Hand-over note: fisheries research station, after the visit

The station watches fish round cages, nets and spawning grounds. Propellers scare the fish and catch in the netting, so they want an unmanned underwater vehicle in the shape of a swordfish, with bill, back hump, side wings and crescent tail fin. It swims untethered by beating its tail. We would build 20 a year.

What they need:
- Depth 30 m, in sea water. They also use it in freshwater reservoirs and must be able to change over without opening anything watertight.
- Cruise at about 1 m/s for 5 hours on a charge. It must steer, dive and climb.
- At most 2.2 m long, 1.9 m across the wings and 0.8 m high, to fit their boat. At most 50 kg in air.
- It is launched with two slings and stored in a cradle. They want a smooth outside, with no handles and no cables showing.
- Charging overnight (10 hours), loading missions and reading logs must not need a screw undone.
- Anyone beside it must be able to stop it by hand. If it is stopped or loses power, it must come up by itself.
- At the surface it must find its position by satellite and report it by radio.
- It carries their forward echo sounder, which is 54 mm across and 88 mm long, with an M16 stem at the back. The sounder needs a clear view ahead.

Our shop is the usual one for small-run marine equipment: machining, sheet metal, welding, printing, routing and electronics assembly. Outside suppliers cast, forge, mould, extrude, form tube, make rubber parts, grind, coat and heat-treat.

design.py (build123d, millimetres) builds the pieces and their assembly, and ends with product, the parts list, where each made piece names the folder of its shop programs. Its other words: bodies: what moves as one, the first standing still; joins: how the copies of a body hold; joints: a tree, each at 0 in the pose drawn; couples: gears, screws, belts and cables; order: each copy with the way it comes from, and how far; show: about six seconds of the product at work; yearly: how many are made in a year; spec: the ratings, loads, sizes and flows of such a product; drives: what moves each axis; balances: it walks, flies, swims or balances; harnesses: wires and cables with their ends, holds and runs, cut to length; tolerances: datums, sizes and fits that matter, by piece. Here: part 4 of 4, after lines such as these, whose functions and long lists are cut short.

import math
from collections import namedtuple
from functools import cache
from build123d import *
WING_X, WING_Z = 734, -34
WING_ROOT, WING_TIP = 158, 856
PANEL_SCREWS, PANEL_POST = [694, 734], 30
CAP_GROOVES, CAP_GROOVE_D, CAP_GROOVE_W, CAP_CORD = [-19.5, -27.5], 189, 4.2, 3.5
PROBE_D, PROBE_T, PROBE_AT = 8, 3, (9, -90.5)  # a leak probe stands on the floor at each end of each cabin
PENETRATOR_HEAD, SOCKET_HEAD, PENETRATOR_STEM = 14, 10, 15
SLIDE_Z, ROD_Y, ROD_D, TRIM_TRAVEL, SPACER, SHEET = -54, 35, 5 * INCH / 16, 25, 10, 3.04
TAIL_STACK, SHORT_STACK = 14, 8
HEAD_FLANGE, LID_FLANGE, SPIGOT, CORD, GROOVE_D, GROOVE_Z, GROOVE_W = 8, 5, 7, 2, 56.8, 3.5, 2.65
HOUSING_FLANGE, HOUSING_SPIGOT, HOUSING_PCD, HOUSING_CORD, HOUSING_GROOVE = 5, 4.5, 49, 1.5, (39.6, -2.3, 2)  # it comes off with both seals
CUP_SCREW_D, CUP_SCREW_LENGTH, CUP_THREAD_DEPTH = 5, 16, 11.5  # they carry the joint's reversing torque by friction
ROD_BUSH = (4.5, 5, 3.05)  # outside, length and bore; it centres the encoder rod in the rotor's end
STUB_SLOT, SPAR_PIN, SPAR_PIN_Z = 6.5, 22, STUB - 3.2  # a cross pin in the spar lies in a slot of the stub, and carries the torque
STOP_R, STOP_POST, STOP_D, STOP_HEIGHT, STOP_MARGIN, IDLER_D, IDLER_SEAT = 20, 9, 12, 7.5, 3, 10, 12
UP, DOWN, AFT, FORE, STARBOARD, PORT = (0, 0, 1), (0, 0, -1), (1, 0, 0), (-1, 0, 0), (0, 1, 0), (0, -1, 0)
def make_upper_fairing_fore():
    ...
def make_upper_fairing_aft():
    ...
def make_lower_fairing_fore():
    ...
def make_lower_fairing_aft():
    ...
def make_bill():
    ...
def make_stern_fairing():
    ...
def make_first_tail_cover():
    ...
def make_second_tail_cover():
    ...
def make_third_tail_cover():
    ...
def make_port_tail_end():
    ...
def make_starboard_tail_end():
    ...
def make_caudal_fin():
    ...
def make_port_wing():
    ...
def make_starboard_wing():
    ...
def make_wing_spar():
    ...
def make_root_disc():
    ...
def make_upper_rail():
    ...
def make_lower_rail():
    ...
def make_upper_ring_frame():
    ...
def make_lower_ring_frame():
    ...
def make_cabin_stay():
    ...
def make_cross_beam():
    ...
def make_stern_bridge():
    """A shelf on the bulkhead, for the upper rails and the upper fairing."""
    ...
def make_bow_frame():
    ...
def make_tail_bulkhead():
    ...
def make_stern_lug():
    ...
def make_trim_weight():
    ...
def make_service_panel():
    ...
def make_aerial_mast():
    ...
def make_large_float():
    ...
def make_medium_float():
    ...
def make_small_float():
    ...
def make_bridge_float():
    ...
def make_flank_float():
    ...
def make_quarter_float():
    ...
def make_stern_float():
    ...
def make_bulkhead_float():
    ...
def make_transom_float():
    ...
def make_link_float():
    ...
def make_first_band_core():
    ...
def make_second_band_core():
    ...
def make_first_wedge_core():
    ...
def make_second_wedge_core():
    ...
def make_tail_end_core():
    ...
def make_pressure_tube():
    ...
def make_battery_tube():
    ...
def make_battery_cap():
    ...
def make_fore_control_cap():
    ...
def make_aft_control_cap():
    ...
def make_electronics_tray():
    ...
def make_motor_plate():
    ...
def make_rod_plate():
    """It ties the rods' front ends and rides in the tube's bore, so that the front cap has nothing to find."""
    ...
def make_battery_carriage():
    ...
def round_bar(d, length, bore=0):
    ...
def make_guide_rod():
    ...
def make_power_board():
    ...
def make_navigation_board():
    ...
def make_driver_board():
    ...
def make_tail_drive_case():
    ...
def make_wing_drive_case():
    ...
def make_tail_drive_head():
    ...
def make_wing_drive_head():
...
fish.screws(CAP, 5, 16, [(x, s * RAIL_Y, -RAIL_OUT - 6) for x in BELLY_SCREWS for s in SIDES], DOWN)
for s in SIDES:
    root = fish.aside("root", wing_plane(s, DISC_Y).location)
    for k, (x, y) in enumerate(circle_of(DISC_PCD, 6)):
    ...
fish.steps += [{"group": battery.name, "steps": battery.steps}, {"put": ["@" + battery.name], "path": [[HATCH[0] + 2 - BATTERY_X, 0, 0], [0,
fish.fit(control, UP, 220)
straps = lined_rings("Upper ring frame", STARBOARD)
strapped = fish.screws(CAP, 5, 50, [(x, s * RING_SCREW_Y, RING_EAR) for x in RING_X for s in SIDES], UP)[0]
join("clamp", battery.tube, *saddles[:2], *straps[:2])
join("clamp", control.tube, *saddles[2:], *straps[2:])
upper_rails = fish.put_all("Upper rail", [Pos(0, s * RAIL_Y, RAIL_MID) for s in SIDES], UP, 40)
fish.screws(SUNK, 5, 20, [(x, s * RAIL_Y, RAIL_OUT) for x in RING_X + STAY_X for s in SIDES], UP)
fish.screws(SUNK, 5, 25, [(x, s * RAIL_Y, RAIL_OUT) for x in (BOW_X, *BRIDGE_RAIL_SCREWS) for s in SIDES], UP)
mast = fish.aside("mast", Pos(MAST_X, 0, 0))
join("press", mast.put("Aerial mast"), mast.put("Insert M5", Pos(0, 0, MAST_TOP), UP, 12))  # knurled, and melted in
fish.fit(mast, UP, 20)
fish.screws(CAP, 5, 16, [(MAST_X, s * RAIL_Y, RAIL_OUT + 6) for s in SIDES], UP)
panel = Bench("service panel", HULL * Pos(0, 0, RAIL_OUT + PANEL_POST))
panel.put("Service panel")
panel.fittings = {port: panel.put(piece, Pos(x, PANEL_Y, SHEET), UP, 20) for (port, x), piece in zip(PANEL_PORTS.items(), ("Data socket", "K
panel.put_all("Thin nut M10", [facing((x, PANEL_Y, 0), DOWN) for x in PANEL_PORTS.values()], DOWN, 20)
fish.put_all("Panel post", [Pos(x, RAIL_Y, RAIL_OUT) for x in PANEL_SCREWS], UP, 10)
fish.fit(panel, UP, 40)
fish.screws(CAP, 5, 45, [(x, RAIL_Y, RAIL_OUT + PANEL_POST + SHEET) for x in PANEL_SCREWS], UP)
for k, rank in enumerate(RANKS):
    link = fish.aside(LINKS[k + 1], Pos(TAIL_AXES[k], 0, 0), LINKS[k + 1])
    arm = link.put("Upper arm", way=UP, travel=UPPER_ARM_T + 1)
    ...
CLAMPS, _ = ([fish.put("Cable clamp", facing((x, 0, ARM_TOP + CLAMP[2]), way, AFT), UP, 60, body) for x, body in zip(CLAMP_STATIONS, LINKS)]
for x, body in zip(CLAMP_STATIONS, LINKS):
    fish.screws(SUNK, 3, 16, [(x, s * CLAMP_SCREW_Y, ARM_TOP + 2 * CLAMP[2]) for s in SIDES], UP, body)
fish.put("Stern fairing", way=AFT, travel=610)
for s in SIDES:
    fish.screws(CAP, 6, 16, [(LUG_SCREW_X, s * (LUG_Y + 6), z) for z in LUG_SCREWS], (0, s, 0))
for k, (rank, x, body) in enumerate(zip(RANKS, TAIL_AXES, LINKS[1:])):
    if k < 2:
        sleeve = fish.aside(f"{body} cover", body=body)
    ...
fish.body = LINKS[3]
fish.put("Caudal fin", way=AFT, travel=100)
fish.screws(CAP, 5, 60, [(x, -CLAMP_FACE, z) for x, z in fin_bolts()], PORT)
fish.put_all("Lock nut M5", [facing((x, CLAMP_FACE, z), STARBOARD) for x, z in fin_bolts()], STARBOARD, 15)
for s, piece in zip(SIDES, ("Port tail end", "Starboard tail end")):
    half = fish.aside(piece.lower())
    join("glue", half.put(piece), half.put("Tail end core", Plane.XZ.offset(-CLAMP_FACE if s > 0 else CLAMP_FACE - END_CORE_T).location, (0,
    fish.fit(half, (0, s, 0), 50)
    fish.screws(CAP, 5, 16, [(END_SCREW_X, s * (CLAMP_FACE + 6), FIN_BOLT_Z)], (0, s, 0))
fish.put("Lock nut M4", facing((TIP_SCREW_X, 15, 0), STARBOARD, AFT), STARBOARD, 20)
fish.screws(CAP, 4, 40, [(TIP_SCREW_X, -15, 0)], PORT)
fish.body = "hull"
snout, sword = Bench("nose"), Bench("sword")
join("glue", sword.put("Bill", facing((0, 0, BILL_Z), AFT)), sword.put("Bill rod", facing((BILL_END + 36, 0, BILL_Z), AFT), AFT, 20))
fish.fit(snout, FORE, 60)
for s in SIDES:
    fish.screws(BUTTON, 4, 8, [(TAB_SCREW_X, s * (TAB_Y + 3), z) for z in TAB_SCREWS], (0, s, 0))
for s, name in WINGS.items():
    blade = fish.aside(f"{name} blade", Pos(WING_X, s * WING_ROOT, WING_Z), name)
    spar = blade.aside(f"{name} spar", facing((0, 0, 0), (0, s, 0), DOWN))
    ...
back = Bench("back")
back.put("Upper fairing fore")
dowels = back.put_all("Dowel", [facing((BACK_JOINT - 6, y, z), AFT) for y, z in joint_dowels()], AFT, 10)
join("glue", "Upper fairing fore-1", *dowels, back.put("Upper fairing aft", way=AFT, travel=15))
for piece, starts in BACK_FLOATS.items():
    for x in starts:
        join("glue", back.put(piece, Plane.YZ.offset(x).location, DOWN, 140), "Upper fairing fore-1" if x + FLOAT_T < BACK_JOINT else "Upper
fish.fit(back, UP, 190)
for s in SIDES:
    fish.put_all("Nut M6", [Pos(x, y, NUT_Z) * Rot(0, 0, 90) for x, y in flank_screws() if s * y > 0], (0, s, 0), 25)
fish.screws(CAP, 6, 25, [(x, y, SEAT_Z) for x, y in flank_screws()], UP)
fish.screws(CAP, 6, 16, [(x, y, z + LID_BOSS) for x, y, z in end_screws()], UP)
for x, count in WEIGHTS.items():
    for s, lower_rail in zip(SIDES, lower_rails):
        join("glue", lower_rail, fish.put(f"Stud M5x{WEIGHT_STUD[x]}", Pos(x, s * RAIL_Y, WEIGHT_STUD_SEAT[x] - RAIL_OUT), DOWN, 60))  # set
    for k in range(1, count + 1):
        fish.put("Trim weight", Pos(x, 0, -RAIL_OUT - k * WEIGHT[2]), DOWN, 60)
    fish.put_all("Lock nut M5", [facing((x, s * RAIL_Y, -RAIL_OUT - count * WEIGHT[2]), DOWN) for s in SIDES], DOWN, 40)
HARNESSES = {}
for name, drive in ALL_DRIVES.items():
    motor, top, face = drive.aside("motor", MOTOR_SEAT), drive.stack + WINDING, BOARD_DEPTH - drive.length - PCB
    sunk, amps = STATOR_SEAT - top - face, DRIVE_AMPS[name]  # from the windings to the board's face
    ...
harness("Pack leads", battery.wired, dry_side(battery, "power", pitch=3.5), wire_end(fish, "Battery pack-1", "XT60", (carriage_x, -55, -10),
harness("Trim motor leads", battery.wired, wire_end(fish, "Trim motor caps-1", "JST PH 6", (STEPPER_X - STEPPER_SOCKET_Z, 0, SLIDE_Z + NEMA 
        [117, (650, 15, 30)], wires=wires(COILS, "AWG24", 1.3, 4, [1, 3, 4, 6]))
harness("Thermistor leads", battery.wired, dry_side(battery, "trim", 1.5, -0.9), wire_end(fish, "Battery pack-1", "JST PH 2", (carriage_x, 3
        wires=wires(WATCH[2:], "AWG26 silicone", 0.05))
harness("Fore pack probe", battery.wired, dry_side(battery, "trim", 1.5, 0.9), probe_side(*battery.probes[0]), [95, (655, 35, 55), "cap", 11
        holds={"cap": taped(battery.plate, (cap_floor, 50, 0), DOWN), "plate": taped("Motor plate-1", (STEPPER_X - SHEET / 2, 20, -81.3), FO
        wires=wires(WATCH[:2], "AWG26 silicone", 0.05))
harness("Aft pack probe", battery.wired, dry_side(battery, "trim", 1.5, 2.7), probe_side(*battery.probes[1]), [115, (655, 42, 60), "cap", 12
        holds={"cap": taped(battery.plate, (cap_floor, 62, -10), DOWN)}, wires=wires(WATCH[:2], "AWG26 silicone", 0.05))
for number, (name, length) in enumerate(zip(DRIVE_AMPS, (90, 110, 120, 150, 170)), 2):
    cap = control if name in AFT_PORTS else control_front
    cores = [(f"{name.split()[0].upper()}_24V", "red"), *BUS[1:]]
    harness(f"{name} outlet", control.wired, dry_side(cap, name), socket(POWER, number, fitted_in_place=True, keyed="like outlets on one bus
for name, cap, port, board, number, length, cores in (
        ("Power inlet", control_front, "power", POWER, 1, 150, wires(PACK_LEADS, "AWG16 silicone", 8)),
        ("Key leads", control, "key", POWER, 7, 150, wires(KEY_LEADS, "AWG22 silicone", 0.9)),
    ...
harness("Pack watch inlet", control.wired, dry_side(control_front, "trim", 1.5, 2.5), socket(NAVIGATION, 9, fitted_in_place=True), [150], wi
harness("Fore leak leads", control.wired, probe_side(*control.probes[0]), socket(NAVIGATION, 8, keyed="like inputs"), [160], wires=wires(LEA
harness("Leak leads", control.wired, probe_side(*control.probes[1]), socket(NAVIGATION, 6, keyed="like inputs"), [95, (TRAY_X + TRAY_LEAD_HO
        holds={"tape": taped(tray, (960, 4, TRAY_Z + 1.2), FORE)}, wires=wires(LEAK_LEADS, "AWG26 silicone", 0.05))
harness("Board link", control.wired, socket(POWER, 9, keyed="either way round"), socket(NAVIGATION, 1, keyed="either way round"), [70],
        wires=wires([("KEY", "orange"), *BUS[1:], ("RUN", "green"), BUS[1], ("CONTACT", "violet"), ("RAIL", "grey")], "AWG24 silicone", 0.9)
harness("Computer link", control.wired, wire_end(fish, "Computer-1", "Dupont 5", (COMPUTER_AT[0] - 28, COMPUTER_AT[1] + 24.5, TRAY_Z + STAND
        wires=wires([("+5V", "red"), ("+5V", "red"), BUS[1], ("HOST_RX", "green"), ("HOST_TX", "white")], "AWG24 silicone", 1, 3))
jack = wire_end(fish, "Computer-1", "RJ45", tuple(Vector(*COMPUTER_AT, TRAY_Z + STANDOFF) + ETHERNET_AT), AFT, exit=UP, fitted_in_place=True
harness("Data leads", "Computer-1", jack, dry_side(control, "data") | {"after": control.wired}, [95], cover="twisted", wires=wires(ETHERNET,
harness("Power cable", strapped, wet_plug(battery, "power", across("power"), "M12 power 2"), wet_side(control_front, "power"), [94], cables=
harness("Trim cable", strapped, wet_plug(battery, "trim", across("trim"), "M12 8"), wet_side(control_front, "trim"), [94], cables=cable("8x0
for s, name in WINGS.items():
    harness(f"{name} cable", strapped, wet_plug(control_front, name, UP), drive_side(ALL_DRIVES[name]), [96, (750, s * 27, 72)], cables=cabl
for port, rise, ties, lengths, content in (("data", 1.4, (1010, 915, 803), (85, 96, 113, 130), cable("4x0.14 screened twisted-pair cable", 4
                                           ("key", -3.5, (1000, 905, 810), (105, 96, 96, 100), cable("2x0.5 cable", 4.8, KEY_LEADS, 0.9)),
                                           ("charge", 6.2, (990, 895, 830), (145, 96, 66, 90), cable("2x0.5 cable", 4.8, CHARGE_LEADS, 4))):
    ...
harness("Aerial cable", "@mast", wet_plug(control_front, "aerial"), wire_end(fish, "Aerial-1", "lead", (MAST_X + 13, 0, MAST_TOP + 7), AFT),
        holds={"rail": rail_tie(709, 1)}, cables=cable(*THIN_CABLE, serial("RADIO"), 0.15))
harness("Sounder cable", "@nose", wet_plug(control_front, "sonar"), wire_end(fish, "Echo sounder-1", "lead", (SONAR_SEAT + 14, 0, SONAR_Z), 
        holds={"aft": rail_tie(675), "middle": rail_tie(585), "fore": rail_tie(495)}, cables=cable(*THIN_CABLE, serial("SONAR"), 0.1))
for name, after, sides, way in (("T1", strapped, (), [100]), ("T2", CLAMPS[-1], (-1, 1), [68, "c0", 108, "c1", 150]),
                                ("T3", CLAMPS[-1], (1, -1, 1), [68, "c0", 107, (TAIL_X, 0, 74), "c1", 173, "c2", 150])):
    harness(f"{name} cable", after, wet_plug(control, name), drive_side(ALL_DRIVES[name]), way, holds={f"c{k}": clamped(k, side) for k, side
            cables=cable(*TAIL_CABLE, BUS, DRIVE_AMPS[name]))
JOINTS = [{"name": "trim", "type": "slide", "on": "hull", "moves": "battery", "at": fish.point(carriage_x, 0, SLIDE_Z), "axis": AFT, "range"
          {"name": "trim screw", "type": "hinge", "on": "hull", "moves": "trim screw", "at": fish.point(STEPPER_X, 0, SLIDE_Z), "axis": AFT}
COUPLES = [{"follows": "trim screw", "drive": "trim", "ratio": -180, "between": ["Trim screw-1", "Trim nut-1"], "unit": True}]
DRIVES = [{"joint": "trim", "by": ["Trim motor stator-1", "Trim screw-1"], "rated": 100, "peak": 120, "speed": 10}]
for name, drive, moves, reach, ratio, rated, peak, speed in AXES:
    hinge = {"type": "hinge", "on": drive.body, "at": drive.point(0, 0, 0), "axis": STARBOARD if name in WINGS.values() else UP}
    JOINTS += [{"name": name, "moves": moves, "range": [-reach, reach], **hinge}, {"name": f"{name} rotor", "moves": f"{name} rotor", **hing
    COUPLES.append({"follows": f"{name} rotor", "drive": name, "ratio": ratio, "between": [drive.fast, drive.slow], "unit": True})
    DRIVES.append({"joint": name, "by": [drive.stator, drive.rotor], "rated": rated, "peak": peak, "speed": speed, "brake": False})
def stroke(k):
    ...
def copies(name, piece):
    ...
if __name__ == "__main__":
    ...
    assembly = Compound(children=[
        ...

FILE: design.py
        *copies("Upper fairing fore", make_upper_fairing_fore()),  # Upper fairing fore
        *copies("Upper fairing aft", make_upper_fairing_aft()),  # Upper fairing aft
        *copies("Lower fairing fore", make_lower_fairing_fore()),  # Lower fairing fore
        *copies("Lower fairing aft", make_lower_fairing_aft()),  # Lower fairing aft
        *copies("Stern fairing", make_stern_fairing()),  # Stern fairing
        *copies("First tail cover", make_first_tail_cover()),  # First tail cover
        *copies("Second tail cover", make_second_tail_cover()),  # Second tail cover
        *copies("Third tail cover", make_third_tail_cover()),  # Third tail cover
        *copies("Port tail end", make_port_tail_end()),  # Port tail end
        *copies("Starboard tail end", make_starboard_tail_end()),  # Starboard tail end
        *copies("Cable clamp", make_cable_clamp()),  # Cable clamp
        *copies("Aerial mast", make_aerial_mast()),  # Aerial mast
        *copies("Bill", make_bill()),  # Bill
        *copies("Port wing", make_port_wing()),  # Port wing
        *copies("Starboard wing", make_starboard_wing()),  # Starboard wing
        *copies("Caudal fin", make_caudal_fin()),  # Caudal fin
        *copies("Battery carriage", make_battery_carriage()),  # Battery carriage
        *copies("Rod plate", make_rod_plate()),  # Rod plate
        *copies("Large float", make_large_float()),  # Large float
        *copies("Medium float", make_medium_float()),  # Medium float
        *copies("Small float", make_small_float()),  # Small float
        *copies("Bridge float", make_bridge_float()),  # Bridge float
        *copies("Flank float", make_flank_float()),  # Flank float
        *copies("Quarter float", make_quarter_float()),  # Quarter float
        *copies("Stern float", make_stern_float()),  # Stern float
        *copies("Bulkhead float", make_bulkhead_float()),  # Bulkhead float
        *copies("Transom float", make_transom_float()),  # Transom float
        *copies("Link float", make_link_float()),  # Link float
        *copies("First band core", make_first_band_core()),  # First band core
        *copies("Second band core", make_second_band_core()),  # Second band core
        *copies("First wedge core", make_first_wedge_core()),  # First wedge core
        *copies("Second wedge core", make_second_wedge_core()),  # Second wedge core
        *copies("Tail end core", make_tail_end_core()),  # Tail end core
        *copies("Root disc", make_root_disc()),  # Root disc
        *copies("Tail drive case", make_tail_drive_case()),  # Tail drive case
        *copies("Wing drive case", make_wing_drive_case()),  # Wing drive case
        *copies("Tail drive head", make_tail_drive_head()),  # Tail drive head
        *copies("Wing drive head", make_wing_drive_head()),  # Wing drive head
        *copies("Tail drive lid", make_tail_drive_lid()),  # Tail drive lid
        *copies("Wing drive lid", make_wing_drive_lid()),  # Wing drive lid
        *copies("Tail bulkhead", make_tail_bulkhead()),  # Tail bulkhead
        *copies("Fin clamp", make_fin_clamp()),  # Fin clamp
        *copies("First lower arm", make_first_lower_arm()),  # First lower arm
        *copies("Second lower arm", make_second_lower_arm()),  # Second lower arm
        *copies("Third lower arm", make_third_lower_arm()),  # Third lower arm
        *copies("Battery cap", make_battery_cap()),  # Battery cap
        *copies("Fore control cap", make_fore_control_cap()),  # Fore control cap
        *copies("Aft control cap", make_aft_control_cap()),  # Aft control cap
        *copies("Upper arm", make_upper_arm()),  # Upper arm
        *copies("Upper rail", make_upper_rail()),  # Upper rail
        *copies("Lower rail", make_lower_rail()),  # Lower rail
        *copies("Upper ring frame", make_upper_ring_frame()),  # Upper ring frame
        *copies("Lower ring frame", make_lower_ring_frame()),  # Lower ring frame
        *copies("Cross beam", make_cross_beam()),  # Cross beam
        *copies("Bow frame", make_bow_frame()),  # Bow frame
        *copies("Stern bridge", make_stern_bridge()),  # Stern bridge
        *copies("Stern lug", make_stern_lug()),  # Stern lug
        *copies("Pressure tube", make_pressure_tube()),  # Pressure tube
        *copies("Battery tube", make_battery_tube()),  # Battery tube
        *copies("Seal housing", make_seal_housing()),  # Seal housing
        *copies("Seal retainer", make_seal_retainer()),  # Seal retainer
        *copies("Tail bearing spacer", make_tail_bearing_spacer()),  # Tail bearing spacer
        *copies("Wing bearing spacer", make_wing_bearing_spacer()),  # Wing bearing spacer
        *copies("Rotor bearing plate", make_rotor_bearing_plate()),  # Rotor bearing plate
        *copies("Cup clamp ring", make_cup_clamp_ring()),  # Cup clamp ring
        *copies("Cabin stay", make_cabin_stay()),  # Cabin stay
        *copies("Link cheek", make_link_cheek()),  # Link cheek
        *copies("Service panel", make_service_panel()),  # Service panel
        *copies("Electronics tray", make_electronics_tray()),  # Electronics tray
        *copies("Motor plate", make_motor_plate()),  # Motor plate
        *copies("Tail shaft", make_tail_shaft()),  # Tail shaft
        *copies("Wing shaft", make_wing_shaft()),  # Wing shaft
        *copies("Wing spar", make_wing_spar()),  # Wing spar
        *copies("Idler pin", make_idler_pin()),  # Idler pin
        *copies("Guide rod", make_guide_rod()),  # Guide rod
        *copies("Trim weight", make_trim_weight()),  # Trim weight
        *copies("Long rotor shaft", make_long_rotor_shaft()),  # Long rotor shaft
        *copies("Short rotor shaft", make_short_rotor_shaft()),  # Short rotor shaft
        *copies("Tail encoder rod", make_tail_encoder_rod()),  # Tail encoder rod
        *copies("Wing encoder rod", make_wing_encoder_rod()),  # Wing encoder rod
        *copies("Driver board", make_driver_board()),  # Driver board
        *copies("Power board", make_power_board()),  # Power board
        *copies("Navigation board", make_navigation_board()),  # Navigation board
        *copies("Bearing 688 inner ring", make_bearing_ring(8, 16, 5, True)),  # Bearing 688 inner ring
        *copies("Bearing 688 outer ring", make_bearing_ring(8, 16, 5, False)),  # Bearing 688 outer ring
        *copies("Bearing 6806 inner ring", make_bearing_ring(30, 42, 7, True)),  # Bearing 6806 inner ring
        *copies("Bearing 6806 outer ring", make_bearing_ring(30, 42, 7, False)),  # Bearing 6806 outer ring
        *copies("Bearing 6004 inner ring", make_bearing_ring(20, 42, 12, True)),  # Bearing 6004 inner ring
        *copies("Bearing 6004 outer ring", make_bearing_ring(20, 42, 12, False)),  # Bearing 6004 outer ring
        *copies("Long motor stack", make_motor_stack(TAIL_STACK)),  # Long motor stack
        *copies("Long motor windings", make_motor_windings(TAIL_STACK)),  # Long motor windings
        *copies("Long motor rotor", make_motor_rotor(TAIL_STACK)),  # Long motor rotor
        *copies("Long motor leads", make_motor_leads(TAIL_STACK)),  # Long motor leads
        *copies("Short motor stack", make_motor_stack(SHORT_STACK)),  # Short motor stack
        *copies("Short motor windings", make_motor_windings(SHORT_STACK)),  # Short motor windings
        *copies("Short motor rotor", make_motor_rotor(SHORT_STACK)),  # Short motor rotor
        *copies("Short motor leads", make_motor_leads(SHORT_STACK)),  # Short motor leads
        *copies("Circular spline", make_circular_spline()),  # Circular spline
        *copies("Flexspline", make_flexspline()),  # Flexspline
        *copies("Wave generator", make_wave_generator()),  # Wave generator
        *copies("Wing reducer ring", make_reducer_ring()),  # Wing reducer ring
        *copies("Wing reducer carrier", make_reducer_carrier()),  # Wing reducer carrier
        *copies("Wing reducer sun", make_reducer_sun()),  # Wing reducer sun
        *copies("Shaft seal", make_shaft_seal()),  # Shaft seal
        *copies("Generator nut", make_nut(6, 10, 3)),  # Generator nut
        *copies("Gear screw M3x14", make_screw(CAP, 3, 14)),  # Gear screw M3x14
        *copies("Gear screw M5x16", make_screw(CAP, CUP_SCREW_D, CUP_SCREW_LENGTH)),  # Gear screw M5x16
        *copies("Housing O-ring", make_o_ring(39, HOUSING_CORD)),  # Housing O-ring
        *copies("Drive O-ring", make_o_ring(56, CORD)),  # Drive O-ring
        *copies("Cabin O-ring", make_o_ring(188, CAP_CORD)),  # Cabin O-ring
        *copies("Encoder magnet", round_bar(6, 2.5, 3.05)),  # Encoder magnet
        *copies("Idler bush", make_idler_bush()),  # Idler bush
        *copies("Stop sleeve", round_bar(STOP_D, 7, STOP_POST + 0.05)),  # Stop sleeve
        *copies("Vent plug", make_vent_plug()),  # Vent plug
        *copies("Penetrator", make_bulkhead_fitting(13, PENETRATOR_HEAD)),  # Penetrator
        *copies("Bulkhead socket", make_bulkhead_fitting(13, SOCKET_HEAD, 8)),  # Bulkhead socket
        *copies("Power socket", make_bulkhead_fitting(15.5, SOCKET_HEAD, 12)),  # Power socket
        *copies("Cabin vent plug", make_bulkhead_fitting(12, 11)),  # Cabin vent plug
        *copies("Relief valve", make_bulkhead_fitting(15, 16)),  # Relief valve
        *copies("Depth sensor", make_bulkhead_fitting(12, 9)),  # Depth sensor
        *copies("Key switch", make_panel_fitting(15, 30)),  # Key switch
        *copies("Charge socket", make_panel_fitting(15.5, 32)),  # Charge socket
        *copies("Data socket", make_panel_fitting(15.5, 32)),  # Data socket
        *copies("Lock nut M4", make_lock_nut(4, 7, 3.2, 5)),  # Lock nut M4
        *copies("Lock nut M5", make_lock_nut(5, 8, 4.7, 6.2)),  # Lock nut M5
        *copies("Lock nut M8", make_lock_nut(8, 13, 6.8, 9.2)),  # Lock nut M8
        *copies("Nut M5", make_nut(5, 8, 4.7)),  # Nut M5
        *copies("Nut M6", make_nut(6, 10, 5.2)),  # Nut M6
        *copies("Thin nut M10", make_nut(10, 16, 5)),  # Thin nut M10
        *copies("Thin nut M16", make_nut(16, 24, 8)),  # Thin nut M16
        *copies("Washer M8", round_bar(16, 1.6, 8.4)),  # Washer M8
        *copies("Bill rod", round_bar(8, -42)),  # Bill rod
        *copies("Dowel", round_bar(4, 12)),  # Dowel
        *copies("Reducer dowel", make_diamond_pin()),  # Reducer dowel
        *copies("Insert M4", make_insert(4, 5)),  # Insert M4
        *copies("Insert M5", make_insert(5, 8)),  # Insert M5
        *copies("Standoff M3", make_standoff(3, 5.5)),  # Standoff M3
        *copies("Standoff M2.5", make_standoff(2.5, 5)),  # Standoff M2.5
        *copies("Spacer", round_bar(8, SPACER, 4.3)),  # Spacer
        *copies("Anode", round_bar(36, 10, 6.6)),  # Anode
        *copies("Echo sounder", make_echo_sounder()),  # Echo sounder
        *copies("Aerial", make_aerial()),  # Aerial
        *copies("Leak probe", round_bar(PROBE_D, PROBE_T)),  # Leak probe
        *copies("Computer", make_computer()),  # Computer
        *copies("Battery pack", make_battery_pack()),  # Battery pack
        *copies("Trim motor stator", make_trim_motor_stator()),  # Trim motor stator
        *copies("Trim motor caps", make_trim_motor_caps()),  # Trim motor caps
        *copies("Trim screw", make_trim_screw()),  # Trim screw
        *copies("Trim nut", make_trim_nut()),  # Trim nut
        *copies("Stop collar", make_stop_collar()),  # Stop collar
        *copies("Set screw M4x5", round_bar(4, -5)),  # Set screw M4x5
        *copies("Rod bush", round_bar(*ROD_BUSH)),  # Rod bush
        *copies("Ring liner", make_ring_liner()),  # Ring liner
        *copies("Bar anode", make_bar_anode()),  # Bar anode
        *copies("Trim socket", make_bulkhead_fitting(15.5, SOCKET_HEAD, 12)),  # Trim socket
        *copies("Link dowel", make_dowel(10)),  # Link dowel
        *copies("Spar pin", make_dowel(SPAR_PIN)),  # Spar pin
        *copies("Stud M5x40", round_bar(5, -40)),  # Stud M5x40
        *copies("Stud M5x50", round_bar(5, -50)),  # Stud M5x50
        *copies("Panel post", round_bar(12, PANEL_POST, 5.3)),  # Panel post
        *copies("Cap screw M4x12", make_screw(CAP, 4, 12)),  # Cap screw M4x12
        *copies("Cap screw M5x45", make_screw(CAP, 5, 45)),  # Cap screw M5x45
        *copies("Cap screw M3x30", make_screw(CAP, 3, 30)),  # Cap screw M3x30
        *copies("Cap screw M4x16", make_screw(CAP, 4, 16)),  # Cap screw M4x16
        *copies("Cap screw M2x5", make_screw(CAP, 2, 5)),  # Cap screw M2x5
        *copies("Countersunk screw M3x12", make_screw(SUNK, 3, 12)),  # Countersunk screw M3x12
        *copies("Countersunk screw M4x12", make_screw(SUNK, 4, 12)),  # Countersunk screw M4x12
        *copies("Cap screw M3x6", make_screw(CAP, 3, 6)),  # Cap screw M3x6
        *copies("Cap screw M3x12", make_screw(CAP, 3, 12)),  # Cap screw M3x12
        *copies("Cap screw M4x30", make_screw(CAP, 4, 30)),  # Cap screw M4x30
        *copies("Cap screw M4x20", make_screw(CAP, 4, 20)),  # Cap screw M4x20
        *copies("Button screw M4x10", make_screw(BUTTON, 4, 10)),  # Button screw M4x10
        *copies("Cap screw M3x5", make_screw(CAP, 3, 5)),  # Cap screw M3x5

        *copies("Cap screw M2.5x5", make_screw(CAP, 2.5, 5)),  # Cap screw M2.5x5
        *copies("Cap screw M4x10", make_screw(CAP, 4, 10)),  # Cap screw M4x10
        *copies("Countersunk screw M5x20", make_screw(SUNK, 5, 20)),  # Countersunk screw M5x20
        *copies("Cap screw M5x20", make_screw(CAP, 5, 20)),  # Cap screw M5x20
        *copies("Cap screw M5x40", make_screw(CAP, 5, 40)),  # Cap screw M5x40
        *copies("Countersunk screw M5x50", make_screw(SUNK, 5, 50)),  # Countersunk screw M5x50
        *copies("Cap screw M5x50", make_screw(CAP, 5, 50)),  # Cap screw M5x50
        *copies("Countersunk screw M5x25", make_screw(SUNK, 5, 25)),  # Countersunk screw M5x25
        *copies("Cap screw M6x25", make_screw(CAP, 6, 25)),  # Cap screw M6x25
        *copies("Cap screw M6x20", make_screw(CAP, 6, 20)),  # Cap screw M6x20
        *copies("Cap screw M5x16", make_screw(CAP, 5, 16)),  # Cap screw M5x16
        *copies("Countersunk screw M3x16", make_screw(SUNK, 3, 16)),  # Countersunk screw M3x16
        *copies("Cap screw M6x16", make_screw(CAP, 6, 16)),  # Cap screw M6x16
        *copies("Cap screw M5x30", make_screw(CAP, 5, 30)),  # Cap screw M5x30
        *copies("Cap screw M5x60", make_screw(CAP, 5, 60)),  # Cap screw M5x60
        *copies("Cap screw M4x40", make_screw(CAP, 4, 40)),  # Cap screw M4x40
        *copies("Button screw M4x8", make_screw(BUTTON, 4, 8)),  # Button screw M4x8
        *copies("Button screw M5x12", make_screw(BUTTON, 5, 12)),  # Button screw M5x12
    ])

product = {
    "name": "Swordfish underwater vehicle",
    "yearly": 20,
    "pieces": PIECES,
    "bodies": BODIES,
    "joins": JOINS,
    "tolerances": {"Tail shaft": TAIL_SHAFT_TOLERANCES},
    "joints": JOINTS,
    "couples": COUPLES,
    "drives": DRIVES,
    "balances": True,  # it swims; ashore it lies in a cradle
    "harnesses": list(HARNESSES.values()),
    "order": fish.steps,
    "show": [stroke(k) for k in range(1, 41)],
    "spec": {"size": [1926, 2 * WING_TIP, 694], "volts": 25.2, "watts": 140, "run_hours": 5, "ip": 68,  # cabins and drives are tight to 30 m, and the fairing round them floods
             "loads": [{"on": "Caudal fin-1", "newtons": 55, "way": STARBOARD, "at": fish.point(1800, 0, 0)},
                       *({"on": f"{name.capitalize()}-1", "newtons": 120, "way": UP, "at": fish.point(WING_X + 25, s * 460, WING_Z)} for s, name in WINGS.items())],
             "grams": 45000},
}
